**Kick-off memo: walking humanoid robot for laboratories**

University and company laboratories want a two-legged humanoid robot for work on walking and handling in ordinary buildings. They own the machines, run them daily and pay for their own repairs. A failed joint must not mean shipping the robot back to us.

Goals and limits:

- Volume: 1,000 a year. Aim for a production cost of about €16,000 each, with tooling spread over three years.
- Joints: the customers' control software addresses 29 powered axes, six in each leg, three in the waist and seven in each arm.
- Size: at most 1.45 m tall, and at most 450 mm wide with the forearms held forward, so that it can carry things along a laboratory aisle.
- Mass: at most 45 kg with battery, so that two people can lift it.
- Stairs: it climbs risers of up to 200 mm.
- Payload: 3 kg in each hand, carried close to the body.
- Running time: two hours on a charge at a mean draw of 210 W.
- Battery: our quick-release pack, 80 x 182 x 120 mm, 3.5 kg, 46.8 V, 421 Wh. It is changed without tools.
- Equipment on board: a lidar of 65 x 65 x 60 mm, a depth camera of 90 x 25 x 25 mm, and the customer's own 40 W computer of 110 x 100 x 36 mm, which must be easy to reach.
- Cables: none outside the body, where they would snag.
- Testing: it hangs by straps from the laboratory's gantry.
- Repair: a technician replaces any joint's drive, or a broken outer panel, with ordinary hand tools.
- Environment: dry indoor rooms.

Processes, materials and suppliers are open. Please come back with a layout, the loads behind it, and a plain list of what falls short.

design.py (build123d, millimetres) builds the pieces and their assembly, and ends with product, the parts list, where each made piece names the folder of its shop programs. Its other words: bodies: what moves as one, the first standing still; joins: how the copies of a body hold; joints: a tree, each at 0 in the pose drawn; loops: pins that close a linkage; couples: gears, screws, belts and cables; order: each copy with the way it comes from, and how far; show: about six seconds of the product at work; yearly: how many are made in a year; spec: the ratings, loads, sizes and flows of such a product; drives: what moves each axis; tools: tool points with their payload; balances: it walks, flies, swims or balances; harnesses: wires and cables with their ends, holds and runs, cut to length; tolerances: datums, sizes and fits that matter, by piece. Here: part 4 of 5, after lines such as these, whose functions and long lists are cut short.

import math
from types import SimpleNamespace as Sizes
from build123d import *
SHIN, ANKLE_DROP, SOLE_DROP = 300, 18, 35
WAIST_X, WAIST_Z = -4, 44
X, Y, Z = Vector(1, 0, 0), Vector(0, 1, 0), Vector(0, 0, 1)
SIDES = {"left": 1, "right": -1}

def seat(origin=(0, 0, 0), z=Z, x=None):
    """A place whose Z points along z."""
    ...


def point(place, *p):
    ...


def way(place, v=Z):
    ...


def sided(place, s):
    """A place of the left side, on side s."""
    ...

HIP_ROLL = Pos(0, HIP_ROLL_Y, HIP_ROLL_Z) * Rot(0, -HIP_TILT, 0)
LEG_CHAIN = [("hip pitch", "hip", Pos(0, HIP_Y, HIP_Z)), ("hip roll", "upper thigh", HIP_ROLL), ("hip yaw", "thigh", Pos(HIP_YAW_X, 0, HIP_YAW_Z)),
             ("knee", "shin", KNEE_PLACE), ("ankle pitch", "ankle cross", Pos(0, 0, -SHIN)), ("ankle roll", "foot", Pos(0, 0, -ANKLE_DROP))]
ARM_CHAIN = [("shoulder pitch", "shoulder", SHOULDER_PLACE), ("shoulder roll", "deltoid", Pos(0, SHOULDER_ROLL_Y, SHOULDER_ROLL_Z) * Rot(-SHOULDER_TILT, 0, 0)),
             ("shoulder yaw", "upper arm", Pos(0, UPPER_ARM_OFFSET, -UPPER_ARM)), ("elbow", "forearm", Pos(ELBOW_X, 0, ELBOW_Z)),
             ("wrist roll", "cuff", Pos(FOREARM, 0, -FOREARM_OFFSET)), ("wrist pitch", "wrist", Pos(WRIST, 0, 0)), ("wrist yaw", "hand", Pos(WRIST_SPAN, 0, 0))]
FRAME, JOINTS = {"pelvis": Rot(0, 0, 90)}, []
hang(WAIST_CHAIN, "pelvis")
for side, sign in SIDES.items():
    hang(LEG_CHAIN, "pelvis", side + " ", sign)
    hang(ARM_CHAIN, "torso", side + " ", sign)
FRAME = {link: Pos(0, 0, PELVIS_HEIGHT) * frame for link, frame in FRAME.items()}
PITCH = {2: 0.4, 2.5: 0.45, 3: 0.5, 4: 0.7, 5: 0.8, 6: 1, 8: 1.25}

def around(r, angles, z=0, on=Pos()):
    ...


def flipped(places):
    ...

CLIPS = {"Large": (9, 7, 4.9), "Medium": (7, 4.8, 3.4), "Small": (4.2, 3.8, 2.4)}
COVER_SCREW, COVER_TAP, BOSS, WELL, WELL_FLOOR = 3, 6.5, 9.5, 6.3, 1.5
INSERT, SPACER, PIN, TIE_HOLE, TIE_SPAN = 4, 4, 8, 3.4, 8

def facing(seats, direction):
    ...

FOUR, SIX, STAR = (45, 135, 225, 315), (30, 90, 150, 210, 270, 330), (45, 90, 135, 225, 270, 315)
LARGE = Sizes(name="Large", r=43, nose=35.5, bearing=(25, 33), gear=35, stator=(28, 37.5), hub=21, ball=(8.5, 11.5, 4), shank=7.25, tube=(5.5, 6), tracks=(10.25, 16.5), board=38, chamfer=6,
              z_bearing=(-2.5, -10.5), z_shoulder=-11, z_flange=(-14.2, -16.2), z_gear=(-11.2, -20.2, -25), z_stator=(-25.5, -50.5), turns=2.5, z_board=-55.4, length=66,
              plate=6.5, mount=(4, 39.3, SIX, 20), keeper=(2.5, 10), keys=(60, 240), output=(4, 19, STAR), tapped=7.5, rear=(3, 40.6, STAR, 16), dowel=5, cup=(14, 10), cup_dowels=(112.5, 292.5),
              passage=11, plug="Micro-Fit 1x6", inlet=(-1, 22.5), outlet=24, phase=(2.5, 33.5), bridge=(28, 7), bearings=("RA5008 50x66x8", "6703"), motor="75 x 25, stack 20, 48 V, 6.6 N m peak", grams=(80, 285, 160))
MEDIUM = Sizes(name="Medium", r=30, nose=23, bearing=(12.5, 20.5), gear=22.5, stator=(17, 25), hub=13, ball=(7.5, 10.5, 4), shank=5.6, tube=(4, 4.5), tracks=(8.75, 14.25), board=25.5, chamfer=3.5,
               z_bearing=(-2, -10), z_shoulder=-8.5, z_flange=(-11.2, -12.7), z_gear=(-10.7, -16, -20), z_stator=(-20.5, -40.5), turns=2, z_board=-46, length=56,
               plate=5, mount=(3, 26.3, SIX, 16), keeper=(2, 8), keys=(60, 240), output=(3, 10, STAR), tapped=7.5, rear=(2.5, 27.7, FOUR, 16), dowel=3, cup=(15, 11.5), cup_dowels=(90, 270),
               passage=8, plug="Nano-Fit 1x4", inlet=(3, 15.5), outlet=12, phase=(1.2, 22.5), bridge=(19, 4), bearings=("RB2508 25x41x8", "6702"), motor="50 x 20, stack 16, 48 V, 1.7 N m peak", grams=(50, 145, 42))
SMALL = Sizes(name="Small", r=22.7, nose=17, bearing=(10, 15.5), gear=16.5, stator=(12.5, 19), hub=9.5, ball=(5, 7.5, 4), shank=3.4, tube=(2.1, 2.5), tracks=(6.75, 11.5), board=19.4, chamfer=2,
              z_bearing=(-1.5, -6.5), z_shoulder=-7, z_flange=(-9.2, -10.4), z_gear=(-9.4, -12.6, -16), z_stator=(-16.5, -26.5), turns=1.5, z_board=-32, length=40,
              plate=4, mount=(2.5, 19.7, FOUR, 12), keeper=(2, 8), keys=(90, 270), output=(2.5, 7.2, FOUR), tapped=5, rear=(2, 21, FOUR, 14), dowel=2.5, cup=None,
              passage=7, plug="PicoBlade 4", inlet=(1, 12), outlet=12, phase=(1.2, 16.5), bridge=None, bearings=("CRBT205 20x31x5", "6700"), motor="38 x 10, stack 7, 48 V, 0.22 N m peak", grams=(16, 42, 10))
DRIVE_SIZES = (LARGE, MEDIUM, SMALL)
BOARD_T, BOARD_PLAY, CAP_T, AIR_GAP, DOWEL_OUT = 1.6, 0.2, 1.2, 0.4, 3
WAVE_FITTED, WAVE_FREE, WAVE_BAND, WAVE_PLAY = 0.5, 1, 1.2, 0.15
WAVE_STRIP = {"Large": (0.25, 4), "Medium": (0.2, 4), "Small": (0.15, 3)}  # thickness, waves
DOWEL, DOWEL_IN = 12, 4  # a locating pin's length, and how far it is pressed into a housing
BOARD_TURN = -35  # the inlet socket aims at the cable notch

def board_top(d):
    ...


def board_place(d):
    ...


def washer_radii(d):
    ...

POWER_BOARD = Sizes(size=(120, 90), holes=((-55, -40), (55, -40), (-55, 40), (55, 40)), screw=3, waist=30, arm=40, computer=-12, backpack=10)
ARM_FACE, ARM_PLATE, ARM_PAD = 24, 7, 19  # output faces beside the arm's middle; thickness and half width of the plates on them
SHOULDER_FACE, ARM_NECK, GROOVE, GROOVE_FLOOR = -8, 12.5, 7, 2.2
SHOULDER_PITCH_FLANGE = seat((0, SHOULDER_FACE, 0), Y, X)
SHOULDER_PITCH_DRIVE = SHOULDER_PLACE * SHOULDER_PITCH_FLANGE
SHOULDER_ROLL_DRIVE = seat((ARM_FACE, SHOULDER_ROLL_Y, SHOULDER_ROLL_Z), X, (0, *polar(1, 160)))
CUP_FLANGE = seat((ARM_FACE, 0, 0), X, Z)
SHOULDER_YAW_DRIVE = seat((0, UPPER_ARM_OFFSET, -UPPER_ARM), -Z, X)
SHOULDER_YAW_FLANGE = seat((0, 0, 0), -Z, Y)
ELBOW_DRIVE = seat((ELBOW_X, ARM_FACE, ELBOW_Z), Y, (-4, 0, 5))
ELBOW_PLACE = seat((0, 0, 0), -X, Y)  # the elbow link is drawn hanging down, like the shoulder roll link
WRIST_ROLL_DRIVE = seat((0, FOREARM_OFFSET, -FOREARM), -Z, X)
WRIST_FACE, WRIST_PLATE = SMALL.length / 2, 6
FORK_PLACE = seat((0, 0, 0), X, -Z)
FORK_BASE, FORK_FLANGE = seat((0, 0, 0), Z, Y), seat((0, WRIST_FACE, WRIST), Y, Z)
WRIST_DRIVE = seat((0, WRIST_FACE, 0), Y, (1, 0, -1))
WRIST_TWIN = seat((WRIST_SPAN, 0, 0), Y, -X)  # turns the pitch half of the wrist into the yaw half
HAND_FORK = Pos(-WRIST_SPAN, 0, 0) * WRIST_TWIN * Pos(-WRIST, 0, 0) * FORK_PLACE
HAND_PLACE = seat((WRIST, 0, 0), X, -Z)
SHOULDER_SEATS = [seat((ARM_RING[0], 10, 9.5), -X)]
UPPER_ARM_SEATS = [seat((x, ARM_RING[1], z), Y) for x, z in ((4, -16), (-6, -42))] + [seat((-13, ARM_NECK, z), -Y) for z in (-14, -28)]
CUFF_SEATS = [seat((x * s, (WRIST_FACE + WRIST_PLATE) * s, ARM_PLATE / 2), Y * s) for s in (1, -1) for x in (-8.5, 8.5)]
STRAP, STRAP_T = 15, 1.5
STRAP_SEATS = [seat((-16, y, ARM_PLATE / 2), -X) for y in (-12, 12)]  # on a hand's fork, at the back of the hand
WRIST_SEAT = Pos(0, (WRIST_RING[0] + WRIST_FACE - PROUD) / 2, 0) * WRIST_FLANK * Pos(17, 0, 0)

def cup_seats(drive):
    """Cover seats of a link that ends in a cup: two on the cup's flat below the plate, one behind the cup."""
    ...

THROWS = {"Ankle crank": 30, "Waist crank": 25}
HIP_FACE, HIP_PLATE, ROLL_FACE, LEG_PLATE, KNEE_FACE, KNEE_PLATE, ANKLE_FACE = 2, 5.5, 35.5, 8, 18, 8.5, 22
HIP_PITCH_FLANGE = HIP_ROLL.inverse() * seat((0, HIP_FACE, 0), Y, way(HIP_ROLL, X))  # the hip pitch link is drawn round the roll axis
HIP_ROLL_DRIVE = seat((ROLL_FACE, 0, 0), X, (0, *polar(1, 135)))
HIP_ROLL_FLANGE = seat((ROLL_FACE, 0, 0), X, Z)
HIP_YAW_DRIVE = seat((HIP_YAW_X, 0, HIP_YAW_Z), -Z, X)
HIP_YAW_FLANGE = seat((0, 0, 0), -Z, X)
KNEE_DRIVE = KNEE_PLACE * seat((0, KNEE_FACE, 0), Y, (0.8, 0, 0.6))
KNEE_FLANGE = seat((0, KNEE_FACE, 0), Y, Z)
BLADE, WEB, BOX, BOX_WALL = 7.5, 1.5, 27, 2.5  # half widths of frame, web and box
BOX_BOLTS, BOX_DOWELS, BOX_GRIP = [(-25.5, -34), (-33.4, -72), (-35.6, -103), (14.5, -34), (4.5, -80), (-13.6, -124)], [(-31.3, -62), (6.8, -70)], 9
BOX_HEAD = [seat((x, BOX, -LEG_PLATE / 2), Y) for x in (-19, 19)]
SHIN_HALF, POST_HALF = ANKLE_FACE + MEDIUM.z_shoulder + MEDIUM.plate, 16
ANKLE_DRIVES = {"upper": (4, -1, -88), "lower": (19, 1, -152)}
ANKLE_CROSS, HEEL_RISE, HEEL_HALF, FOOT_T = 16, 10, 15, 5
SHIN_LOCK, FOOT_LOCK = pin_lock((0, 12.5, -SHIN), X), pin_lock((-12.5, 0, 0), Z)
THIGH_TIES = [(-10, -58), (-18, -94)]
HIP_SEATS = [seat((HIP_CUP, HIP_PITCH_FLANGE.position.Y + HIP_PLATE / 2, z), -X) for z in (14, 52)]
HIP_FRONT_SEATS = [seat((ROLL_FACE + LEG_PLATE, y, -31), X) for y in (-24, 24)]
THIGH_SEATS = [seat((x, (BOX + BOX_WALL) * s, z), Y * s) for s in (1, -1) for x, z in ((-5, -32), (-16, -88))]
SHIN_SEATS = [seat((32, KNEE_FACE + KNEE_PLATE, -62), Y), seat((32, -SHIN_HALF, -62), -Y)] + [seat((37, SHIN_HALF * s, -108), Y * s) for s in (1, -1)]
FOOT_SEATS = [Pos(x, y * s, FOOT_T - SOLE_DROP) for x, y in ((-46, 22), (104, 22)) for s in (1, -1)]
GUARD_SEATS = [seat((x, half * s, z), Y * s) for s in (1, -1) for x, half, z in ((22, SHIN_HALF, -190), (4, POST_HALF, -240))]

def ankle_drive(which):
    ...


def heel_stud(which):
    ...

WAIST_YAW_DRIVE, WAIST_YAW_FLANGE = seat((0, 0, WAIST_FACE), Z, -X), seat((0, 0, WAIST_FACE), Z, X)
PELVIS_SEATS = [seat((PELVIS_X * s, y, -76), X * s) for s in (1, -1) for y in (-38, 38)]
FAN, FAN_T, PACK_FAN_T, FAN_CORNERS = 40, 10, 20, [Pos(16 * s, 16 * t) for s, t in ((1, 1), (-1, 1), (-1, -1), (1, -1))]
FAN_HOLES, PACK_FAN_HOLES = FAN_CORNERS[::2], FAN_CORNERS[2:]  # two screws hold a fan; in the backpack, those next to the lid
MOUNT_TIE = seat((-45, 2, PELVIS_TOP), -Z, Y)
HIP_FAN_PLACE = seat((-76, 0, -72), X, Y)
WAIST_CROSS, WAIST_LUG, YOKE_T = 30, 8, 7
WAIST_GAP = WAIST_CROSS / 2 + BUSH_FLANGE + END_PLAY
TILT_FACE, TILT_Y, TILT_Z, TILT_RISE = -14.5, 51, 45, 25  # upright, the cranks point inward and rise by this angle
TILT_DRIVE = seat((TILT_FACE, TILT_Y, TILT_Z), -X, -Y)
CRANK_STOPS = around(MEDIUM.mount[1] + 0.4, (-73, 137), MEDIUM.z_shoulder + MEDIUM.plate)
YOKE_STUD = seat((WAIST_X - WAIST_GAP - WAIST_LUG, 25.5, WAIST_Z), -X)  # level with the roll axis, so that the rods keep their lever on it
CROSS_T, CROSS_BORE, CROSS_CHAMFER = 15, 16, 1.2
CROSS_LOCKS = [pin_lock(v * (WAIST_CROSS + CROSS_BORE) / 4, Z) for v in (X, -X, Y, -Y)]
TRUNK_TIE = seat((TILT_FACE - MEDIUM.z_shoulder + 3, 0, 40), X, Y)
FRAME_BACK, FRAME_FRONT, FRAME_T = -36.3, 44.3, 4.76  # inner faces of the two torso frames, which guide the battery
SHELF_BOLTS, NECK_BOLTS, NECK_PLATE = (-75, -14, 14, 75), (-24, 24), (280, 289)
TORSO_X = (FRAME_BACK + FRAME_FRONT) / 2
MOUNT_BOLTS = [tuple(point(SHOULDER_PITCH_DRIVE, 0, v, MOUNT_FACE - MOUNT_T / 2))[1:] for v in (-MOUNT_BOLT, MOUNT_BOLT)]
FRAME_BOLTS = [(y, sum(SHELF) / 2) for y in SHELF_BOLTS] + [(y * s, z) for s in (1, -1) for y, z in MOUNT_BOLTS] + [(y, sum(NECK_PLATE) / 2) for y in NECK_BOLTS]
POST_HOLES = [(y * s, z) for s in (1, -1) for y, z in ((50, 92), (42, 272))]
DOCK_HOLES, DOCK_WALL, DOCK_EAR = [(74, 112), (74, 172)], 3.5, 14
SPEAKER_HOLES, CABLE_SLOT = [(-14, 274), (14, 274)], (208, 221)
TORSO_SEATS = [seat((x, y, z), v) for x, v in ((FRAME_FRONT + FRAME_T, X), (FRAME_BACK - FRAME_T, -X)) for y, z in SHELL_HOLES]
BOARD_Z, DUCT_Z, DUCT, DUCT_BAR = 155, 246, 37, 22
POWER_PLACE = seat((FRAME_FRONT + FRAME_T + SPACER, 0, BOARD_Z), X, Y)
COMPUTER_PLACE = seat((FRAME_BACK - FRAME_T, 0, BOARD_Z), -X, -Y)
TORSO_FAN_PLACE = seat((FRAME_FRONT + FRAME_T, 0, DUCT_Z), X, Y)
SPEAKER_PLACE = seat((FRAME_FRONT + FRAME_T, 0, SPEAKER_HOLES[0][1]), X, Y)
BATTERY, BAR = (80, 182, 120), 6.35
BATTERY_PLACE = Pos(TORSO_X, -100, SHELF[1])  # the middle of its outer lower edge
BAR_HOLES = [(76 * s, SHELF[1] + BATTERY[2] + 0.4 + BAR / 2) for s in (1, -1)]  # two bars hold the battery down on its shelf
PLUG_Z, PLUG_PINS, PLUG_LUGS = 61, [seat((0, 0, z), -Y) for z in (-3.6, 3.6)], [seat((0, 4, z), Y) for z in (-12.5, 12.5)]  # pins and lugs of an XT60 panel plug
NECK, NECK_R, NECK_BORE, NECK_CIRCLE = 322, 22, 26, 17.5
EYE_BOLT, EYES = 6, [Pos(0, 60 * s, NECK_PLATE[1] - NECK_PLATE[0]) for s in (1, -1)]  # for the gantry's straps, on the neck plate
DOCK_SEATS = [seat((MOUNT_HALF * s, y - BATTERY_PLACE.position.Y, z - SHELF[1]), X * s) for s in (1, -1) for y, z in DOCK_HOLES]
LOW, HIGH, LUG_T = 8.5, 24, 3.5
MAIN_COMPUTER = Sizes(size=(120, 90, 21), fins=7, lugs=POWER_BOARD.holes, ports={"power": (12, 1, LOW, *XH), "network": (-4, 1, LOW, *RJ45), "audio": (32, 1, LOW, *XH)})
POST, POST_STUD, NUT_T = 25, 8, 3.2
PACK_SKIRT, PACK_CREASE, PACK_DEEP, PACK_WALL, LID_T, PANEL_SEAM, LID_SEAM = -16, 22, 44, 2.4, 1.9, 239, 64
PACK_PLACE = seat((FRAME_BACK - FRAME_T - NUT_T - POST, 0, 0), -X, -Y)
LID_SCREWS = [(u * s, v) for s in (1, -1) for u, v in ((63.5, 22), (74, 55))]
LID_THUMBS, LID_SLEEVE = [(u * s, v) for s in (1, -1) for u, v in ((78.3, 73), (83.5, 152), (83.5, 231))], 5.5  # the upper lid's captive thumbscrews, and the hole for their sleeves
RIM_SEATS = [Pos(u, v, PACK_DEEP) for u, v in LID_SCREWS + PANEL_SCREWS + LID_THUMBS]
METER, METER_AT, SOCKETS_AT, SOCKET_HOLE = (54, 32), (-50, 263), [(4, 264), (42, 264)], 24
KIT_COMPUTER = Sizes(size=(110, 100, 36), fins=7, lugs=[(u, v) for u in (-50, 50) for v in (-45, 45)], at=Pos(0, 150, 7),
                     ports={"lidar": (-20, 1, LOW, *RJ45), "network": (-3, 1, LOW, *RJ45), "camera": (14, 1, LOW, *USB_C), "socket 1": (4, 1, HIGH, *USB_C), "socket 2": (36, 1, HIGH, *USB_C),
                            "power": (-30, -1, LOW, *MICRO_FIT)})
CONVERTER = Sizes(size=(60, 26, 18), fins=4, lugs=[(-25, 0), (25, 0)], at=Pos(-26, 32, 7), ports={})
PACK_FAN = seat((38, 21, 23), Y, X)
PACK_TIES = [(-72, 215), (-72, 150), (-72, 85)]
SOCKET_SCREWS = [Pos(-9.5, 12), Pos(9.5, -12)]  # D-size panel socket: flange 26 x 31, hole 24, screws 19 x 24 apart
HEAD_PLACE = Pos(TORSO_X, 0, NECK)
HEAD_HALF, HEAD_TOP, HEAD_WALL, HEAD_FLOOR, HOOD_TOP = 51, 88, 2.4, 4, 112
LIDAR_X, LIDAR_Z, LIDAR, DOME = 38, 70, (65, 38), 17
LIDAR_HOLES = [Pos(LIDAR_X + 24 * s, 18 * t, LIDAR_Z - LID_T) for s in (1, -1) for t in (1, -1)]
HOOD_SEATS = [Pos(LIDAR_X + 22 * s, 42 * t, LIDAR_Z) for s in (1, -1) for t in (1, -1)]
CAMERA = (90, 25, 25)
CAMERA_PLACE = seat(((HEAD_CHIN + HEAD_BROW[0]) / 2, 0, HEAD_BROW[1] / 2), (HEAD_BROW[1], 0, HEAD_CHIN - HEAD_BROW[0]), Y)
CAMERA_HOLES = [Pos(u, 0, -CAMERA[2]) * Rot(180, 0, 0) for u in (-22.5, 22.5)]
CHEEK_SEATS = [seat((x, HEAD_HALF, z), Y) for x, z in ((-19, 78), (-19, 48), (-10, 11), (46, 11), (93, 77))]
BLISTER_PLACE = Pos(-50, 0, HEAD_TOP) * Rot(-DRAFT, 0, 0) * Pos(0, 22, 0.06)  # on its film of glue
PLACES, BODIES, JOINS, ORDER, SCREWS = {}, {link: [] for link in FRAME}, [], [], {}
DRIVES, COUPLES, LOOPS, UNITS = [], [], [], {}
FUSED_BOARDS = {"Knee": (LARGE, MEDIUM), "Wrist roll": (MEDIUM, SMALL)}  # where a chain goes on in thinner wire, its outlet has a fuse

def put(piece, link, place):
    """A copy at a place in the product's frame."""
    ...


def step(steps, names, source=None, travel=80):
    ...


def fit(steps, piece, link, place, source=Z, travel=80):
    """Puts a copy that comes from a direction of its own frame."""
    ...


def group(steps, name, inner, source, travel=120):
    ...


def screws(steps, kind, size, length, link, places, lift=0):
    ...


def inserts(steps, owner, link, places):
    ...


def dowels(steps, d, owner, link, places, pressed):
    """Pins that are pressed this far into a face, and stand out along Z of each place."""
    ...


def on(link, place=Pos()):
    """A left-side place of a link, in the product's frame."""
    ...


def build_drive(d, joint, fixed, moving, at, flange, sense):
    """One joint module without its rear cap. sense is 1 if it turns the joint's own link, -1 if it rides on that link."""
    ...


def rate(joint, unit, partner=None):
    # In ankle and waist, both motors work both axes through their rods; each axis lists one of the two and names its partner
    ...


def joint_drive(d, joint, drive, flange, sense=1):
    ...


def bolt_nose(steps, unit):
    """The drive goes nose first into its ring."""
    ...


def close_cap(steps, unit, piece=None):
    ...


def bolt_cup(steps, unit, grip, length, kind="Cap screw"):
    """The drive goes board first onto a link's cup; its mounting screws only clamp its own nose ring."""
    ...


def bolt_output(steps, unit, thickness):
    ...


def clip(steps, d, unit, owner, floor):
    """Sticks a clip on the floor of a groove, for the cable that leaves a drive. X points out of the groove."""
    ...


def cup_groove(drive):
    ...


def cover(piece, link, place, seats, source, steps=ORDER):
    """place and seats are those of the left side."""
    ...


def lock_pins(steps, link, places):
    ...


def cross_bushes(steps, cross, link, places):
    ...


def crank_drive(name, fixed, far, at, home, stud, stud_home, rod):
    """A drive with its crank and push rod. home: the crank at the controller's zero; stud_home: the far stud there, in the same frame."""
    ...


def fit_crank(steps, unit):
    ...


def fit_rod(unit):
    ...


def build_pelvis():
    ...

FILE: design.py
def build_leg(side):
    hip, upper, thigh, shin, cross, foot = (f"{side} {link}" for _, link, _ in LEG_CHAIN)
    named = lambda piece: f"{side.capitalize()} {piece}"
    out = Y * SIDES[side]
    cup = fit(ORDER, named("hip pitch link"), hip, on(hip, HIP_ROLL), out)
    pitch = UNITS[side + " hip pitch"]
    screws(ORDER, "Button screw", LARGE.output[0], 14, hip, around(*LARGE.output[1:], HIP_PLATE, pitch.flange))
    ORDER[-1] = {"put": ORDER[-1]["put"], "path": [way(pitch.flange, Z * 16), way(on(hip, HIP_ROLL), X * -90)]}  # through the cup's open back
    clip(ORDER, LARGE, pitch, cup, on(hip, HIP_ROLL * seat(HIP_PITCH_FLANGE.position + Vector(-17, HIP_PLATE, 5), (-1, 0, 0.5), Y)))
    roll = joint_drive(LARGE, side + " hip roll", HIP_ROLL * HIP_ROLL_DRIVE, HIP_ROLL_FLANGE)
    bolt_nose(ORDER, roll)
    steps, yaw = [], joint_drive(LARGE, side + " hip yaw", HIP_YAW_DRIVE, HIP_YAW_FLANGE)
    clip(steps, LARGE, roll, fit(steps, "Hip roll link", upper, on(upper)), on(upper, seat((ROLL_FACE + 3, 0, -14), -Z, X)))
    bolt_cup(steps, yaw, LARGE.cup[0], 25, "Countersunk screw")
    group(ORDER, upper, steps, way(roll.at))
    bolt_output(ORDER, roll, LEG_PLATE)
    blade = fit(ORDER, named("thigh frame"), thigh, on(thigh), -Z)
    bolt_output(ORDER, yaw, LEG_PLATE)
    knee = joint_drive(LARGE, side + " knee", KNEE_DRIVE, KNEE_FLANGE)
    bolt_nose(ORDER, knee)
    for half, s in SIDES.items():
        across = lambda spots, y: [FRAME[thigh] * seat((u, y * s, v), Y * s) for u, v in spots]
        dowels(ORDER, 4, blade, thigh, across(BOX_DOWELS, BLADE), DOWEL / 2)
        fit(ORDER, half.capitalize() + " thigh channel", thigh, FRAME[thigh], Y * s)
        screws(ORDER, "Cap screw", 4, 16, thigh, across(BOX_BOLTS, BLADE + BOX_GRIP))
        screws(ORDER, "Button screw", 4, 10, thigh, [FRAME[thigh] * sided(p, s) for p in BOX_HEAD])
    cover(named("outer thigh cover"), thigh, Pos(), THIGH_SEATS, Y)
    steps, ankles = [], []
    frame = fit(steps, named("shin frame"), shin, on(shin))
    clip(steps, MEDIUM, knee, frame, on(shin, seat((0, KNEE_FACE + KNEE_PLATE - CLIPS["Medium"][1], -25), -Z, Y)))
    for which in ANKLE_DRIVES:
        at, stud = ankle_drive(which), heel_stud(which)
        home = seat(at.position, way(at), (stud.position.X, 0, stud.position.Z - ANKLE_DROP))
        ankles.append(crank_drive(f"{side} {which} ankle", shin, foot, on(shin, at), on(shin, home), on(foot, stud), on(shin, Pos(0, 0, -SHIN - ANKLE_DROP) * stud), f"{which.capitalize()} ankle rod"))
        bolt_nose(steps, ankles[-1])
        fit_crank(steps, ankles[-1])
    rate(side + " ankle pitch", ankles[0], side + " ankle roll")
    rate(side + " ankle roll", ankles[1], side + " ankle pitch")
    group(ORDER, shin, steps, way(knee.at))
    bolt_output(ORDER, knee, KNEE_PLATE)
    bushed, steps = [], []
    block = fit(bushed, "Ankle cross", cross, on(cross))
    cross_bushes(bushed, block, cross, [on(cross, seat(v * ANKLE_CROSS / 2 - Z * drop, v)) for v, drop in ((Y, 0), (-Y, 0), (X, ANKLE_DROP), (-X, ANKLE_DROP))])
    sole = fit(steps, "Foot", foot, on(foot))
    group(steps, cross, bushed, way(on(foot)), 40)
    JOINS.append([fit(steps, "Ankle pin", foot, on(foot, seat(-X * POST_HALF, X)), Z, 40), sole, "press"])
    lock_pins(steps, foot, [FOOT_LOCK])
    last = cover("Foot shell", foot, Pos(), FOOT_SEATS, Z, steps)
    group(ORDER, foot, steps, way(on(cross), -Z), 60)
    JOINS.append([fit(ORDER, "Ankle pin", shin, on(shin, seat((0, -POST_HALF, -SHIN), Y)), Z, 40), frame, "press"])
    lock_pins(ORDER, shin, [SHIN_LOCK])
    for unit in ankles:
        fit_rod(unit)
    for unit in (roll, *ankles):
        close_cap(ORDER, unit)
    close_cap(ORDER, knee, "Knee drive cap")
    cover(named("hip hood"), hip, HIP_ROLL, HIP_SEATS, -X)
    cover("Hip cover", upper, Pos(), HIP_FRONT_SEATS, X)
    cover(named("inner thigh cover"), thigh, Pos(), THIGH_SEATS, -Y)
    for half, source in (("inner", -Y), ("outer", Y)):
        cover(named(half + " shin cover"), shin, Pos(), SHIN_SEATS, source)
        cover(named(half + " shin guard"), shin, Pos(), GUARD_SEATS, source)
    shoe = step(ORDER, [put("Shoe upper", foot, on(foot)), put("Shoe sole", foot, on(foot))], way(on(foot), -Z))
    JOINS.append([shoe[0], last, "clamp"])


def build_torso():
    steps = []
    yoke = fit(steps, "Waist yoke", "waist yoke", on("waist yoke"))
    JOINS.append([fit(steps, "Grommet", "waist yoke", on("waist yoke", WAIST_YAW_FLANGE), Z, 12), yoke, "glue"])
    cross_bushes(steps, yoke, "waist yoke", [on("waist yoke", Pos(WAIST_X, 0, WAIST_Z) * seat(v * WAIST_GAP, -v)) for v in (X, -X)])
    group(ORDER, "waist yoke", steps, Z, 80)
    bolt_output(ORDER, UNITS["waist yaw"], YOKE_T)
    cross, torso = fit(ORDER, "Waist cross", "waist cross", on("waist cross")), FRAME["torso"]
    stub = lambda v: JOINS.append([fit(ORDER, "Waist pin", "waist cross", FRAME["waist cross"] * seat(v * CROSS_BORE / 2, v), Z, 20), cross, "press"])
    for v in (X, -X):
        stub(v)
    lock_pins(ORDER, "waist cross", CROSS_LOCKS[:2])
    steps, tilts = [], []
    block = fit(steps, "Waist block", "torso", torso)
    cross_bushes(steps, block, "torso", [torso * seat(v * WAIST_GAP, -v) for v in (Y, -Y)])
    for side, s in SIDES.items():
        at, stud = torso * sided(TILT_DRIVE, s), sided(YOKE_STUD, s)
        dowels(steps, 4, block, "torso", [torso * sided(TILT_DRIVE * p, s) for p in CRANK_STOPS], MEDIUM.plate)
        tilts.append(crank_drive(side + " waist", "torso", "waist yoke", at, at * Rot(0, 0, TILT_RISE * s), FRAME["waist yoke"] * stud, torso * Pos(-WAIST_X, 0, -WAIST_Z) * stud, "Waist rod"))
        bolt_nose(steps, tilts[-1])
        close_cap(steps, tilts[-1])
        fit_crank(steps, tilts[-1])
    rate("waist pitch", tilts[0], "waist roll")
    rate("waist roll", tilts[1], "waist pitch")
    group(ORDER, "waist block", steps, Z)
    for v in (Y, -Y):
        stub(v)
    lock_pins(ORDER, "waist cross", CROSS_LOCKS[2:])
    for unit in tilts:
        fit_rod(unit)
    back = seat((FRAME_BACK, 0, 0), -X, -Y)
    front = seat((FRAME_FRONT, 0, 0), X, Y)
    bolts = lambda frame, spots: screws(ORDER, "Cap screw", 4, 12, "torso", [torso * frame * Pos(*at, FRAME_T) for at in spots])
    fit(ORDER, "Torso frame", "torso", torso * back)
    bolts(back, FRAME_BOLTS[:4])
    for side, s in SIDES.items():
        steps, unit = [], joint_drive(MEDIUM, side + " shoulder pitch", SHOULDER_PITCH_DRIVE, SHOULDER_PITCH_FLANGE)
        fit(steps, "Shoulder mount", "torso", unit.at)
        bolt_nose(steps, unit)
        close_cap(steps, unit)
        group(ORDER, side + " shoulder mount", steps, way(torso, X))
        bolts(back, [(-s * y, z) for y, z in MOUNT_BOLTS])
    steps, neck = [], torso * Pos(TORSO_X, 0, NECK_PLATE[0])
    fit(steps, "Neck plate", "torso", neck)
    fit(steps, "Neck post", "torso", torso * Pos(TORSO_X, 0, NECK_PLATE[1]))
    screws(steps, "Cap screw", 4, 16, "torso", flipped(around(NECK_CIRCLE, FOUR, 0, neck)))
    step(steps, [put("Lifting eye", "torso", neck * p) for p in EYES], way(neck), 12)
    group(ORDER, "neck", steps, Z)
    bolts(back, FRAME_BOLTS[-2:])
    bar_screws = lambda frame: screws(ORDER, "Cap screw", 3, 10, "torso", [torso * frame * Pos(*at, FRAME_T) for at in BAR_HOLES])
    step(ORDER, [put("Battery bar", "torso", torso * seat((FRAME_BACK, *at), X)) for at in BAR_HOLES], way(torso, X))
    bar_screws(back)
    fit(ORDER, "Torso frame", "torso", torso * front)
    bolts(front, FRAME_BOLTS)
    bar_screws(front)
    steps, dock = [], torso * BATTERY_PLACE
    plug = dock * Pos(0, BATTERY[1], PLUG_Z)
    inserts(steps, fit(steps, "Battery dock", "torso", dock), "torso", [plug * p for p in PLUG_LUGS])
    fit(steps, "Battery plug", "torso", plug, Y)
    screws(steps, "Button screw", 3, 6, "torso", [plug * p for p in PLUG_LUGS], 2.5)
    group(ORDER, "battery dock", steps, way(torso, Y))
    for v in (X, -X):
        screws(ORDER, "Cap screw", 3, 8, "torso", [dock * p for p in facing(DOCK_SEATS, v)], FRAME_T + DOCK_WALL)
    lugs = [torso * POWER_PLACE * Pos(*at) for at in POWER_BOARD.holes]
    step(ORDER, [put("Spacer", "torso", p * Pos(0, 0, -SPACER)) for p in lugs], way(lugs[0]), 10)
    fit(ORDER, "Power board", "torso", torso * POWER_PLACE)
    screws(ORDER, "Cap screw", 3, 10, "torso", lugs, BOARD_T)
    for piece, place, lugs, grip, length in (("Main computer", COMPUTER_PLACE, [Pos(*at) for at in MAIN_COMPUTER.lugs], LUG_T, 8), ("Fan", TORSO_FAN_PLACE, FAN_HOLES, FAN_T, 14),
                                             ("Speaker", SPEAKER_PLACE, [Pos(u, 0) for u, _ in SPEAKER_HOLES], LUG_T, 8)):
        fit(ORDER, piece, "torso", torso * place)
        screws(ORDER, "Cap screw", 3, length, "torso", [torso * place * p for p in lugs], grip)

def build_arm(side):
    shoulder, deltoid, upper, forearm, cuff, wrist, hand = (f"{side} {link}" for _, link, _ in ARM_CHAIN)
    named = lambda piece: f"{side.capitalize()} {piece}"
    link = fit(ORDER, named("shoulder pitch link"), shoulder, on(shoulder), Y * SIDES[side])
    bolt_output(ORDER, UNITS[side + " shoulder pitch"], ARM_PLATE)
    clip(ORDER, MEDIUM, UNITS[side + " shoulder pitch"], link, on(shoulder, seat((2.6 - ARM_PAD, SHOULDER_FACE + ARM_PLATE, -7), -X, Y)))
    roll = joint_drive(MEDIUM, side + " shoulder roll", SHOULDER_ROLL_DRIVE, CUP_FLANGE)
    yaw = joint_drive(MEDIUM, side + " shoulder yaw", SHOULDER_YAW_DRIVE, SHOULDER_YAW_FLANGE)
    elbow = joint_drive(MEDIUM, side + " elbow", ELBOW_DRIVE, ELBOW_PLACE * CUP_FLANGE)
    # Both wrists are the same assembly; the right one is turned half round
    turn = Rot(0 if side == "left" else 180, 0, 0)
    at = lambda link, place: FRAME[link] * turn * place
    twist = build_drive(MEDIUM, side + " wrist roll", forearm, cuff, on(forearm, ELBOW_PLACE * WRIST_ROLL_DRIVE), at(cuff, FORK_PLACE * FORK_BASE), 1)
    pitch = build_drive(SMALL, side + " wrist pitch", wrist, cuff, at(wrist, WRIST_DRIVE), at(cuff, FORK_PLACE * FORK_FLANGE), -1)
    wave = build_drive(SMALL, side + " wrist yaw", wrist, hand, at(wrist, WRIST_TWIN * WRIST_DRIVE), at(hand, HAND_FORK * FORK_FLANGE), 1)
    for unit in (twist, pitch, wave):
        rate(unit.joint, unit)
    bolt_nose(ORDER, roll)
    close_cap(ORDER, roll)
    cover(named("shoulder cap"), shoulder, Pos(), SHOULDER_SEATS, -X)
    arm, lower, block, palm = [], [], [], []
    clip(arm, MEDIUM, roll, fit(arm, named("shoulder roll link"), deltoid, on(deltoid)), on(deltoid, cup_groove(SHOULDER_YAW_DRIVE)))
    bolt_cup(arm, yaw, MEDIUM.cup[0], 25)
    link = fit(arm, named("upper arm link"), upper, on(upper), -Z)
    bolt_output(arm, yaw, ARM_PLATE)
    clip(arm, MEDIUM, yaw, link, on(upper, seat((-3, ARM_NECK, -27), (-0.3, 0, -1), -Y)))
    bolt_nose(arm, elbow)
    close_cap(arm, elbow)
    clip(lower, MEDIUM, elbow, fit(lower, named("elbow link"), forearm, on(forearm, ELBOW_PLACE)), on(forearm, ELBOW_PLACE * cup_groove(WRIST_ROLL_DRIVE)))
    bolt_cup(lower, twist, MEDIUM.cup[0], 25)
    group(arm, forearm, lower, way(elbow.at))
    bolt_output(arm, elbow, ARM_PLATE)
    clip(arm, SMALL, twist, fit(arm, "Wrist fork", cuff, at(cuff, FORK_PLACE)), at(cuff, FORK_PLACE * seat((0, WRIST_FACE + GROOVE_FLOOR, 25), Z, Y)))
    bolt_output(arm, twist, ARM_PLATE)
    fit(block, "Wrist block", wrist, at(wrist, Pos()))
    for unit in (pitch, wave):
        bolt_nose(block, unit)
    group(arm, wrist, block, way(pitch.at, -Z))
    bolt_output(arm, pitch, WRIST_PLATE)
    for unit, half in ((pitch, Pos()), (wave, WRIST_TWIN)):
        close_cap(arm, unit)
        fit(arm, "Wrist shell", wrist, at(wrist, half), -Y)
        screws(arm, "Button screw", SMALL.mount[0], 5, wrist, [at(wrist, half * WRIST_SEAT)], WELL_FLOOR)
    lugs = around(MEDIUM.output[1], STAR, 0, at(hand, HAND_FORK * FORK_BASE))
    JOINS.append([fit(palm, named("hand"), hand, on(hand, HAND_PLACE)), fit(palm, "Palm core", hand, at(hand, HAND_FORK * FORK_BASE * Rot(180, 0, 0)), -Z), "glue"])
    fit(palm, "Wrist fork", hand, at(hand, HAND_FORK))
    screws(palm, "Countersunk screw", 3, 12, hand, lugs, ARM_PLATE)
    fit(palm, "Hand strap", hand, at(hand, HAND_FORK), -X, 40)
    screws(palm, "Button screw", COVER_SCREW, 6, hand, [at(hand, HAND_FORK * p) for p in STRAP_SEATS], STRAP_T)
    group(arm, hand, palm, way(wave.at))
    bolt_output(arm, wave, WRIST_PLATE)
    for piece, link, fork in (("Cuff", cuff, FORK_PLACE), ("Hand cuff", hand, HAND_FORK)):
        for half in (0, 180):
            place = at(link, fork * Rot(0, 0, half))
            fit(arm, piece, link, place, Y)
            screws(arm, "Button screw", COVER_SCREW, 6, link, [place * p for p in facing(CUFF_SEATS, Y)], WELL_FLOOR)
    for half, s in (("inner", -1), ("outer", 1)):
        cover(named(half + " upper arm cover"), upper, Pos(), UPPER_ARM_SEATS, Y * s, arm)
        cover(named(half + " elbow cover"), forearm, ELBOW_PLACE, cup_seats(WRIST_ROLL_DRIVE), X * s, arm)
    group(ORDER, side + " arm", arm, way(roll.at), 40)
    bolt_output(ORDER, roll, ARM_PLATE)
    for half, s in (("rear", -1), ("front", 1)):
        cover(named(half + " shoulder cover"), deltoid, Pos(), cup_seats(SHOULDER_YAW_DRIVE), X * s)


def build_head():
    steps, head = [], on("torso", HEAD_PLACE)
    for side, s in SIDES.items():
        fitting, seats = [], [head * sided(p, s) for p in CHEEK_SEATS]
        half = fit(fitting, side.capitalize() + " head half", "torso", head)
        inserts(fitting, half, "torso", [head * sided(p, s) * Pos(0, 0, -LID_T) for p in HOOD_SEATS[::2]])
        inserts(fitting, half, "torso", seats)
        fit(fitting, side.capitalize() + " cheek", "torso", head, Y * s)
        screws(fitting, "Button screw", 3, 6, "torso", seats, WELL_FLOOR)
        if s > 0:
            JOINS.append([fit(fitting, "Head blister", "torso", head * BLISTER_PLACE), half, "glue"])
        group(steps, side + " head half", fitting, way(head, Y * s))
    fit(steps, "Depth camera", "torso", head * CAMERA_PLACE)
    screws(steps, "Button screw", 3, 6, "torso", [head * CAMERA_PLACE * p for p in CAMERA_HOLES], 3)
    group(ORDER, "head", steps, Z)
    screws(ORDER, "Cap screw", 4, 12, "torso", around(NECK_CIRCLE, FOUR, HEAD_FLOOR, head))
    steps = []
    fit(steps, "Lidar plate", "torso", head * Pos(0, 0, LIDAR_Z - LID_T))
    fit(steps, "Lidar", "torso", head * Pos(LIDAR_X, 0, LIDAR_Z))
    screws(steps, "Button screw", 3, 6, "torso", flipped([head * p for p in LIDAR_HOLES]))
    group(ORDER, "lidar", steps, Z)


def build_backpack():
    pack = on("torso", PACK_PLACE)
    steps = []
    case, bezel = fit(steps, "Backpack", "torso", pack), fit(steps, "Backpack bezel", "torso", pack)
    JOINS.append([bezel, case, "glue"])
    rim = [pack * p for p in RIM_SEATS]
    inserts(steps, bezel, "torso", rim)
    for piece, place, lugs, grip, length in (("Backpack fan", PACK_FAN, PACK_FAN_HOLES, PACK_FAN_T, 25), ("Converter", CONVERTER.at, [Pos(*at) for at in CONVERTER.lugs], LUG_T, 8),
                                             ("Kit computer", KIT_COMPUTER.at, [Pos(*at) for at in KIT_COMPUTER.lugs], LUG_T, 8)):
        inserts(steps, bezel if place is PACK_FAN else case, "torso", [pack * place * p for p in lugs])
        step(steps, put(piece, "torso", pack * place), way(pack))
        screws(steps, "Cap screw", 3, length, "torso", [pack * place * p for p in lugs], grip)
    group(ORDER, "backpack", steps, way(pack))
    screws(ORDER, "Button screw", 4, 10, "torso", [pack * Pos(u, v, PACK_WALL) for u, v in POST_HOLES])
    steps, face = [], pack * Pos(0, 0, PACK_DEEP)
    panel = fit(steps, "Port panel", "torso", face)
    JOINS.append([fit(steps, "Meter", "torso", face * Pos(*METER_AT, LID_T)), panel, "snap"])
    for at in SOCKETS_AT:
        fit(steps, "Panel socket", "torso", face * Pos(*at), -Z)
        screws(steps, "Button screw", 3, 6, "torso", [face * Pos(*at) * p for p in SOCKET_SCREWS], LID_T)
    group(ORDER, "port panel", steps, way(pack))
    screws(ORDER, "Button screw", 3, 6, "torso", rim[len(LID_SCREWS):-len(LID_THUMBS)], LID_T)
    steps = []
    lid = fit(steps, "Upper backpack lid", "torso", face)
    thumbs = step(steps, [put("Thumbscrew", "torso", p * Pos(0, 0, LID_T)) for p in rim[-len(LID_THUMBS):]], way(face), 12)
    JOINS.extend([name, lid, "press"] for name in thumbs)
    group(ORDER, "upper lid", steps, way(pack))
    fit(ORDER, "Lower backpack lid", "torso", face)
    screws(ORDER, "Button screw", 3, 6, "torso", rim[:len(LID_SCREWS)], LID_T)


def close_up():
    cover("Head hood", "torso", HEAD_PLACE, HOOD_SEATS, Z)
    pack = on("torso", PACK_PLACE)
    for k, (u, v) in enumerate(POST_HOLES, 1):
        steps = []
        fit(steps, "Backpack post", "torso", pack * Pos(u, v, -POST))
        fit(steps, "Nut M4", "torso", pack * Pos(u, v, -POST - NUT_T), -Z, 10)
        group(ORDER, f"post {k}", steps, way(pack), 40)
    cover("Back shell", "torso", Pos(), TORSO_SEATS, -X)
    cover("Chest shell", "torso", Pos(), TORSO_SEATS, X)
    steps, fan = [], on("pelvis", HIP_FAN_PLACE)
    inserts(steps, fit(steps, "Pelvis back cover", "pelvis", on("pelvis")), "pelvis", [fan * p for p in FAN_HOLES])
    fit(steps, "Fan", "pelvis", fan)
    screws(steps, "Cap screw", 3, 14, "pelvis", [fan * p for p in FAN_HOLES], FAN_T)
    group(ORDER, "pelvis back cover", steps, way(fan, -Z))
    screws(ORDER, "Button screw", COVER_SCREW, 6, "pelvis", [on("pelvis", p) for p in facing(PELVIS_SEATS, -X)], WELL_FLOOR)
    battery = fit(ORDER, "Battery", "torso", on("torso", BATTERY_PLACE), -Y, 200)
    JOINS.extend([battery, f"Torso frame-{k}", "snap"] for k in (1, 2))


ROD_CENTRES = {}
build_pelvis()
for side in SIDES:
    build_leg(side)
build_torso()
build_head()
close_up()
for side in SIDES:
    build_arm(side)
build_backpack()


# ---------------------------------------------------------------- wiring
# Battery rail: 46.8 V, 54.6 V when full, 4.5 A mean and 20 A on a stair, from the battery's plug to J1 of the power board. The battery's own button, 25 A fuse and protection board cut it.
#   A brake chopper on the power board holds the rail at 56 V. Each fuse is slow-blow, and no larger than the thinnest wire and contact behind it bear.
#   Amps below are r.m.s. on a stair or with the payload. The controller keeps each limb's mean current under its fuse: 470 W a leg, 230 W an arm.
#   J2, 15 A: trunk of four AWG20 pairs to the hub board, which feeds each leg (J2, J3: 10 A, two AWG20 pairs) and the waist yaw drive (J4: 5 A)
#   J3, J4, 5 A each: arms.  J5, J6, 5 A each: waist tilt drives.  J7, 3 A: the backpack's converter and voltmeter
#   The knee's board feeds the ankle drives through 5 A (AWG22), and the wrist roll's board the two small drives through 1 A (AWG26)
#   Each drive has its own driver board, soldered to its winding and reading both its encoder rings. Rail and RS-485 pair come in at J1 and go on from J2
#   through the hollow shaft. The joints have no brakes and the body no stop button: the hand controller's radio puts the drives into damping.
#   A driver board whose supply fails shorts its motor's windings.
# 12 V from the power board: main computer (J8, 3 A, with its USB pair); torso fan and lidar (J9, J10, 1.5 A together); the speaker hangs on the main computer
# 12 V, 0.6 A, from the hub board: hip fan (J5)
# 12 V, 5 A, from the converter: backpack fan and kit computer, which feeds camera and panel sockets through their data leads
HARNESSES = []
PLUG_HEIGHT = {"Large": 4.4, "Medium": 5.1, "Small": 3.3}
# Free lengths between the plugs and holds of each harness
FREE = {
    "battery": [65], "trunk": [110, 190, 51], "waist yaw": [110], "waist crank": [100], "hip fan": [62], "torso fan": [55], "main computer": [130], "speaker": [125, 60],
    "network": [57], "camera": [270], "lidar": [275], "lidar supply": [255],
    "backpack": [115, 128, 66, 66, 54, 100], "kit computer": [49], "backpack fan": [55], "panel socket 1": [32.4], "panel socket 2": [33],
    "hip pitch": [80], "hip roll": [100, 60], "hip yaw": [90, 70], "knee": [140, 38, 127], "upper ankle crank": [105, 55], "lower ankle crank": [120],
    "shoulder pitch": [60], "shoulder roll": [85, 33], "shoulder yaw": [80, 44], "elbow": [90, 75], "wrist roll": [80, 43], "wrist pitch": [100, 60], "wrist yaw": [50],
}


def harness(name, after, ends, holds, runs, **conductors):
    """A run names its ends and holds in turn, with the points that it is led through."""
    lengths = iter(FREE[name.removeprefix("left ").removeprefix("right ")])
    measured = lambda run: [item for stop in run[:-1] for item in ((stop, next(lengths)) if isinstance(stop, str) else (stop,))] + run[-1:]
    HARNESSES.append({"name": name.capitalize(), "after": after, "ends": ends, "holds": holds, "runs": [{"via": measured(run)} | ({"cover": "twisted"} if "wires" in conductors else {}) for run in runs], **conductors})


def socket(board, ref, **more):
    return {"board": board, "ref": ref, **more}


def lead(copy, place, at, out, row=Z):
    return {"on": copy, "by": "lead", "at": point(place, *at), "out": way(place, out), "row": way(place, row), "pitch": 2.5}


def port(copy, place, unit, name, plug, **more):
    u, edge, level, *_ = unit.ports[name]
    return {"on": copy, "by": plug, "at": point(place, u, edge * unit.size[1] / 2, level), "out": way(place, Y * edge), "row": way(place, X), **more}


def led(link, *points, on_place=Pos()):
    """Left-side points of a link."""
    return [on(link, on_place * Pos(p)).position for p in points]


def hold(copy, place, how="tie"):
    """The cable runs along Z of the place."""
    return {how: copy, "at": place.position, "along": way(place)}


def pair(a, b, rail, size, amps, pins=(1, 1), ground=1):
    """pins: the rail's at both ends. ground: how many pins further on the return lies."""
    return [[net, f"{a}.{pins[0] + k}", f"{b}.{pins[1] + k}", f"AWG{size} silicone {colour}", amps] for k, net, colour in ((0, rail, "red"), (ground, "GND", "black"))]


def bus(size, amps, rail="VBUS", data=("A", "B"), first=1, twin=False):
    """A power pair and a data pair; twin shares the current with a second power pair. Nano-Fit contacts take no wire under AWG26."""
    power = [wire for k in ((0, 4) if twin else (0,)) for wire in pair("from", "to", rail, size, amps / (1 + twin), (first + k, first + k))]
    return power + [[net, f"from.{first + k}", f"to.{first + k}", f"AWG{26 if size == 22 else 28} silicone {colour}", 0.05] for k, net, colour in zip((2, 3), data, ("yellow", "green"))]


def bore(unit):
    return [point(unit.at, 0, 0, z) for z in (unit.d.z_board + 5, -5)]


def notch(unit, past=0):
    d = unit.d
    return point(unit.at * board_place(d), d.inlet[1] / math.tan(math.radians(-BOARD_TURN)) + past, -d.inlet[1], PLUG_HEIGHT[d.name])


def feed(name, board, ref, rail, number, size, amps, points, twin=False):
    """From a distribution board to the first drive of a chain. It goes into the drive before the cap does."""
    unit = UNITS[name]
    harness(name, unit.built, {"from": socket(board, ref, after=board, keyed="by its label and length"), "to": socket(unit.board, "J1", keyed="by its place")}, {},
            [["from", *points, notch(unit), "to"]], wires=bus(size, amps, rail + ">VBUS", (f"A{number}>A", f"B{number}>B"), twin=twin))


def chain(source, name, size, amps, route, ties=None, past=0):
    """From one drive, through its hollow shaft, to the next. The far plug is housed after threading."""
    a, b = UNITS[source], UNITS[name]
    backward = name.endswith("wrist pitch")
    holds = {"clip": hold(a.clip, a.clip_place, "by") | {"after": a.clip}} if "clip" in route else ties or {}
    harness(name, a.built, {"from": socket(a.board, "J2", keyed="by its place"), "to": socket(b.board, "J2" if backward else "J1", after=b.built, fitted_in_place=True, keyed="by its place")}, holds,
            [["from", *bore(a), *route, *([*bore(b)[::-1], point(b.at, 0, 0, board_top(b.d) - 1.5)] if backward else [notch(b, past)]), "to"]], wires=bus(size, amps, "VBUS" if a.d is b.d else "OUT>VBUS", twin=b.d is LARGE))


def wire_leg(side):
    hip, upper, thigh, shin = (f"{side} {link}" for _, link, _ in LEG_CHAIN[:4])
    s, at, k = SIDES[side], lambda joint: f"{side} {joint}", 1 + (side == "right")
    feed(at("hip pitch"), "Hub board-1", f"J{k + 1}", side[0].upper() + "LEG", k, 20, 8, led("pelvis", (-60, 25 * s, -90), (-54, 14 * s, -81)), twin=True)
    chain(at("hip pitch"), at("hip roll"), 20, 7, [*led(hip, (2, -42, 31), on_place=HIP_ROLL), "clip", *led(hip, (-24, -37, 38), on_place=HIP_ROLL)])
    chain(at("hip roll"), at("hip yaw"), 20, 6, ["clip", *led(upper, (47, 0, -34), (52, 0, -52), (53, -3 * s, -60))], past=-16)
    ties = {f"tie {n}": hold(f"{side.capitalize()} thigh frame-1", on(thigh, seat((x, -WEB - 3, z), (-0.22, 0, -1)))) | {"after": UNITS[at("knee")].fitted} for n, (x, z) in enumerate(THIGH_TIES, 1)}
    chain(at("hip yaw"), at("knee"), 20, 6, [*led(thigh, (0, 0, -12), (-3, -3, -32)), *ties, *led(thigh, (-24, -12, -112), (-28, -18, -130), (-32, -33, -148))], ties)
    chain(at("knee"), at("upper ankle crank"), 22, 2.4, [*led(shin, (0, 24, -5)), "clip", *led(shin, (2, 30, -48))])
    chain(at("upper ankle crank"), at("lower ankle crank"), 22, 1.2, led(shin, (4, -28, -88), (8, -35, -96), (14, -33, -110)))


def wire_arm(side):
    shoulder, deltoid, upper, forearm = (f"{side} {link}" for _, link, _ in ARM_CHAIN[:4])
    s, at, k = SIDES[side], lambda joint: f"{side} {joint}", 3 + (side == "right")
    feed(at("shoulder pitch"), "Power board-1", f"J{k}", side[0].upper() + "ARM", k, 22, 2.5, led("torso", (58, 40 * s, 216), (48, 42 * s, 230)))
    chain(at("shoulder pitch"), at("shoulder roll"), 22, 2.5, [*led(shoulder, (-3, 0.5, -2)), "clip", *led(shoulder, (-25, 5, 2 * s - 5))])
    for source, name, link, place, drive in (("shoulder roll", "shoulder yaw", deltoid, Pos(), SHOULDER_YAW_DRIVE), ("elbow", "wrist roll", forearm, ELBOW_PLACE, WRIST_ROLL_DRIVE)):
        _, y, rim = point(drive, 0, 0, board_top(MEDIUM))
        chain(at(source), at(name), 22, 1.3, [*led(link, (26, 0.5, -2), on_place=place), "clip", *led(link, (28, y, rim + 10), on_place=place)], past=-5)
    chain(at("shoulder yaw"), at("elbow"), 22, 1.3, [*led(upper, (0, 4, -13)), "clip", *led(upper, (-7, 0, -42), (-7, -21, -48))])
    twist, pitch, wave = (UNITS[at("wrist " + axis)] for axis in ("roll", "pitch", "yaw"))
    fork = twist.flange * FORK_BASE.inverse()
    chain(twist.joint, pitch.joint, 26, 0.7, [point(fork, 0, 2, 4), point(fork, 0, 10, 7.5), point(fork, 0, 20, 12), "clip", point(fork, 0, 22, 36.5)])
    harness(wave.joint, wave.fitted, {"from": socket(pitch.board, "J1", keyed="by its place"), "to": socket(wave.board, "J1", keyed="by its place")}, {}, [["from", notch(pitch), notch(wave), "to"]], wires=bus(26, 0.35))


def wire_trunk():
    torso, power, hub = FRAME["torso"], "Power board-1", "Hub board-1"
    main = lambda name, plug, **more: port("Main computer-1", torso * COMPUTER_PLACE, MAIN_COMPUTER, name, plug, **more)
    plug = lead("Battery plug-1", torso * BATTERY_PLACE, (7, BATTERY[1] + 8.5, PLUG_Z), X) | {"by": "solder", "pitch": 7}
    harness("battery", power, {"from": plug, "to": socket(power, "J1")}, {}, [["from", *led("torso", (38, 90.5, 147), (56, 89, 153)), "to"]], wires=pair("from", "to", "VBUS", 12, 20, (2, 2), -1))  # pin 1 of an XT60 is its minus
    # The trunk is tied above the cross and behind the waist mount; 140 mm of it lie on the yaw axis, and it fills the bores there by 40 %
    ties = {"upper tie": hold("Waist block-1", torso * seat(point(TRUNK_TIE, 0, 0, 4), -Z)), "lower tie": hold("Waist mount-1", on("pelvis", seat(point(MOUNT_TIE, 0, 0, 4), -X)))}
    harness("trunk", power, {"from": socket(power, "J2"), "to": socket(hub, "J1", fitted_in_place=True)}, ties,
            [["from", *led("torso", (57, 0, 76), (42, 0, 63), (12, 0, 60)), "upper tie", *led("torso", (1, 0, 20), (1, 0, 0)), *bore(UNITS["waist yaw"])[::-1], *led("pelvis", (-7, 0, -54), (-28, 1, -63)),
              "lower tie", *led("pelvis", (-59, 6, -78)), "to"]], wires=bus(20, 7, "LEGS>VBUS", ("A1", "B1"), twin=True) + bus(20, 7, "LEGS>VBUS", ("A2", "B2"), 7, twin=True))
    feed("waist yaw", hub, "J4", "WAIST", 2, 20, 1, led("pelvis", (-62, -10, -80), (-64, -3, -58), (-55, 8, -51)))
    for k, (side, s) in enumerate(SIDES.items(), 5):
        feed(side + " waist crank", power, f"J{k}", side[0].upper() + "WAIST", 5, 22, 1, led("torso", (57, 26 * s, 76), (46, 15 * s, 54), (35, 13 * s, 45)))
    harness("hip fan", "Fan-2", {"from": socket(hub, "J5"), "to": lead("Fan-2", on("pelvis", HIP_FAN_PLACE), (-12, -FAN / 2, 4), -Y, X)}, {},
            [["from", *led("pelvis", (-72, -26, -124)), "to"]], wires=pair("from", "to", "+12V", 26, 0.1))
    harness("torso fan", "Fan-1", {"from": socket(power, "J9"), "to": lead("Fan-1", torso * TORSO_FAN_PLACE, (-FAN / 2, -12, 6), -X, Y)}, {},
            [["from", *led("torso", (71, -26, 204), (63, -29, 224)), "to"]], wires=pair("from", "to", "+AUX", 26, 0.1))
    slot_z = sum(CABLE_SLOT) / 2
    harness("main computer", "Main computer-1", {"from": socket(power, "J8", keyed="by its label and length"), "to": main("power", "JST XH 4", keyed="by its label and length")}, {},
            [["from", *led("torso", *[(x, -12, slot_z) for x in (50, 4, -42)]), "to"]], wires=bus(22, 1.7, "+12V", ("DP", "DM")))
    harness("speaker", "Speaker-1", {"from": main("audio", "JST XH 4", keyed="by its label and length"), "to": lead("Speaker-1", torso * SPEAKER_PLACE, (-10, 0, 6.5), Z - X, Y)},
            {"tie": hold("Torso frame-2", torso * Pos(FRAME_FRONT - 1.6, -DUCT_BAR, DUCT_Z - 4))}, [["from", *led("torso", (-42, -32, 220), (-24, -24, 224), (28, -22, 226)), "tie", *led("torso", (46, -30, 253), (60, -27, 260)), "to"]], wires=bus(26, 0.5, "SPEAKER", ("MIC+", "MIC-")))
    pack, head = torso * PACK_PLACE, torso * HEAD_PLACE
    kit = lambda name, plug: port("Kit computer-1", pack * KIT_COMPUTER.at, KIT_COMPUTER, name, plug, after="@backpack", keyed="by its label")
    inside = lambda *points: [point(pack, *p) for p in points]
    ready = lambda kind, d, amps: [{"kind": kind, "d": d, "from": "from", "to": "to", "amps": amps}]
    harness("network", "Main computer-1", {"from": main("network", "RJ45"), "to": kit("network", "RJ45")}, {}, [["from", *inside((-3, 240, -1)), "to"]], cables=ready("Cat6 slim patch cable", 3.6, 0.1))
    harness("camera", "@head", {"from": lead("Depth camera-1", head * CAMERA_PLACE, (0, 0, -CAMERA[2]), -Z, X), "to": kit("camera", "USB-C")}, {},
            [["from", *led("torso", (36, -3, 372), (9, -5, 345), (5, -5, 285), (-18, -7, 252), (-66, -9, 247)), "to"]], cables=ready("USB cable", 3.5, 0.7))
    harness("lidar", "@lidar", {"from": lead("Lidar-1", head, (LIDAR_X - LIDAR[0] / 2, 0, LIDAR_Z + 6), -X), "to": kit("lidar", "RJ45")}, {},
            [["from", *led("torso", (-22, 2, 380), (-6, 5, 340), (1, 5, 287), (-20, 6, 256), (-66, 9, 253)), "to"]], cables=ready("Cat6 slim patch cable", 3.6, 0.1))
    harness("lidar supply", "@lidar", {"from": lead("Lidar-1", head, (LIDAR_X - LIDAR[0] / 2, 10, LIDAR_Z + 6), -X, Y), "to": socket(power, "J10")}, {},
            [["from", *led("torso", (-10, 10, 378), (6, 7, 340), (9, 5, 285), (22, 8, 240), (36, 10, 216), (50, 16, 214)), "to"]], wires=pair("from", "to", "+AUX", 26, 0.55))
    converter = lambda u: lead("Converter-1", pack * CONVERTER.at, (u, CONVERTER.size[1] / 2, LOW), Y, X)
    ties = {f"tie {n}": hold("Backpack-1", pack * seat((u, v, PACK_WALL + 6), -Y)) | {"after": "@backpack"} for n, (u, v) in enumerate(PACK_TIES, 1)}
    meter = lead("Meter-1", pack, (*METER_AT, PACK_DEEP + LID_T - 16), -Z, X)
    harness("backpack", power, {"from": socket(power, "J7"), "converter": converter(-22) | {"after": "@backpack"}, "meter": meter},
            ties | {"duct": hold("Torso frame-1", torso * Pos(FRAME_BACK + 2.2, DUCT_BAR, DUCT_Z - 5))},
            [["from", *led("torso", (48, 11, slot_z + 2), (-18, 18, 222)), "duct", *inside((-14, 252, -26), (-15, 246, 0), (-32, 245, 8), (-60, 236, 8)), *ties, "converter"],
             ["tie 1", *inside((-72, 250, 9), (-62, 274, 14)), "meter"]], wires=pair("from", "converter", "PACK", 22, 1.3) + pair("from", "meter", "PACK", 24, 0.02, (3, 1)))
    harness("kit computer", "Kit computer-1", {"from": converter(-8), "to": port("Kit computer-1", pack * KIT_COMPUTER.at, KIT_COMPUTER, "power", "Micro-Fit 2x2")}, {}, [["from", "to"]], wires=pair("from", "to", "+12V", 20, 4))
    harness("backpack fan", "Backpack fan-1", {"from": converter(8), "to": lead("Backpack fan-1", pack * PACK_FAN, (-FAN / 2, -12, 6), -X, Y)}, {}, [["from", "to"]], wires=pair("from", "to", "+12V", 22, 0.35))
    for k, (u, v) in enumerate(SOCKETS_AT, 1):
        harness(f"panel socket {k}", "@port panel", {"from": lead(f"Panel socket-{k}", pack, (u, v - 11.8, PACK_DEEP - 13), -Y), "to": kit(f"socket {k}", "USB-C") | {"after": "@port panel"}}, {},
                [["from", "to"]], cables=ready("USB cable", 3.5, 0.9))


wire_trunk()
for side in SIDES:
    wire_leg(side)
    wire_arm(side)

# ---------------------------------------------------------------- pieces
SILVER, GRAPHITE, NAVY, SLATE, STEEL_BLUE, BLACK = "#d3d7da paint", "#23272f paint", "#1c2436 paint", "#566783 paint", "#4b5866 paint", "#191b21 anodised aluminium"
HARD_ALLOY, ALLOY, PLASTIC = "aluminium 7075-T6", "aluminium 6061-T6", "PC-ABS"
PIECES = {}


def made(material, finish, *names):
    for name in names:
        PIECES[name] = {"folder": name.lower().replace(" ", "_"), "material": material, "finish": finish}


def bought(name, what, material, finish, grams, **more):
    PIECES[name] = {"bought": what, "material": material, "finish": finish, "grams": round(grams, 1), **more}


def handed(*names):
    return [f"{side.capitalize()} {name}" for name in names for side in SIDES]


def ring_grams(inner, outer, length, density=7.85):
    return math.pi * (outer ** 2 - inner ** 2) * length * density / 1000


def thread(size, place, length, male=False):
    return {"male": male, "d": size, "pitch": PITCH[size], "from": place.position, "to": point(place, 0, 0, -length)}


made(HARD_ALLOY, BLACK, "Pelvis half", "Waist mount", "Waist yoke", "Waist block", "Hip roll link", "Foot", "Neck post", "Knee drive cap", *THROWS, *handed("hip pitch link", "shin frame"))
made(HARD_ALLOY, "anodised aluminium", "Shoulder mount", "Wrist fork", "Wrist block", *handed("thigh frame", "thigh channel", "shoulder pitch link", "shoulder roll link", "upper arm link", "elbow link"))
made(ALLOY, "anodised aluminium", "Torso frame", "Neck plate", "Palm core")
made("alloy steel 42CrMo4", "blackened steel", "Ankle cross", "Waist cross")
made("stainless steel 303", "stainless steel", "Battery bar", *ROD_CENTRES)
made("phosphor bronze", "bronze", "Bush")
made(PLASTIC, SILVER, "Chest shell", "Back shell", "Pelvis front cover", "Hip cover", "Cuff", "Hand cuff", "Wrist shell", *handed(
    "inner thigh cover", "outer thigh cover", "inner shin cover", "outer shin cover", "shoulder cap", "front shoulder cover", "rear shoulder cover",
    "inner upper arm cover", "outer upper arm cover", "inner elbow cover", "outer elbow cover"))
made(PLASTIC, GRAPHITE, "Pelvis back cover", "Head blister", *handed("head half", "hip hood"))
made(PLASTIC, STEEL_BLUE, "Head hood", *handed("cheek"))
made(PLASTIC, NAVY, *handed("inner shin guard", "outer shin guard"))
made(PLASTIC, "black plastic", "Battery dock", "Foot shell")
made(PLASTIC, SLATE, "Backpack", "Backpack bezel")
made("rubber", "#2c3547 rubber", *handed("hand"))
made("aluminium 5052-H32", SLATE, "Upper backpack lid", "Lower backpack lid", "Port panel", "Lidar plate")
made("FR4", "green plastic", "Hub board", "Power board", *(name + " driver board" for name in FUSED_BOARDS))
for d in DRIVE_SIZES:
    roller, stator, magnets = d.grams
    made(HARD_ALLOY, BLACK, *(f"{d.name} {piece}" for piece in ("nose ring", "housing", "end shield", "rear cap")))
    made(HARD_ALLOY, "aluminium", d.name + " output flange")
    made("alloy steel 42CrMo4", "steel", d.name + " rotor shaft")
    made("stainless steel 304", "stainless steel", d.name + " cable tube")
    made("acetal (POM)", "white plastic", d.name + " cable bush")
    made("FR4", "green plastic", d.name + " driver board")
    if d.bridge:
        made("silicone", "grey rubber", d.name + " thermal pad")
    bought(d.name + " stator", f"frameless servo motor {d.motor}", "electrical steel M270-35A", "copper", stator)
    bought(d.name + " magnet ring", f"frameless servo motor {d.motor}", "steel", "nickel", magnets)
    bought(d.name + " cable clip", f"self-adhesive cable clip for {CLIPS[d.name][2]:g} mm", "TPE", "black plastic", 0.2 if d is LARGE else 0.1)
    (inner, outer), (strip, waves) = washer_radii(d), WAVE_STRIP[d.name]
    bought(d.name + " wave washer", f"wave washer {2 * outer:g} x {2 * inner:g} x {strip:g}, {waves} waves, free height {WAVE_FREE:g}", "spring steel", "blackened steel", ring_grams(inner, outer, strip))
    for race in ("outer", "inner"):
        bought(f"{d.name} roller bearing {race} ring", f"sealed crossed roller bearing {d.bearings[0]}", "bearing steel 100Cr6", "steel", roller / 2)
        bought(f"{d.name} rotor bearing {race} ring", f"sealed ball bearing {d.bearings[1]}", "bearing steel 100Cr6", "steel", ring_grams(*d.ball) * (0.5 if race == "outer" else 0.25))
    for shaft, inner, track in (("rotor", d.ball[0], d.tracks[1]), ("output", d.tube[1], d.tracks[0])):
        bought(f"{d.name} {shaft} encoder ring", f"encoder magnet ring on a steel carrier, track {2 * track:g} mm", "bonded ferrite", "black plastic", ring_grams(inner, track + 1, 0.8, 6))
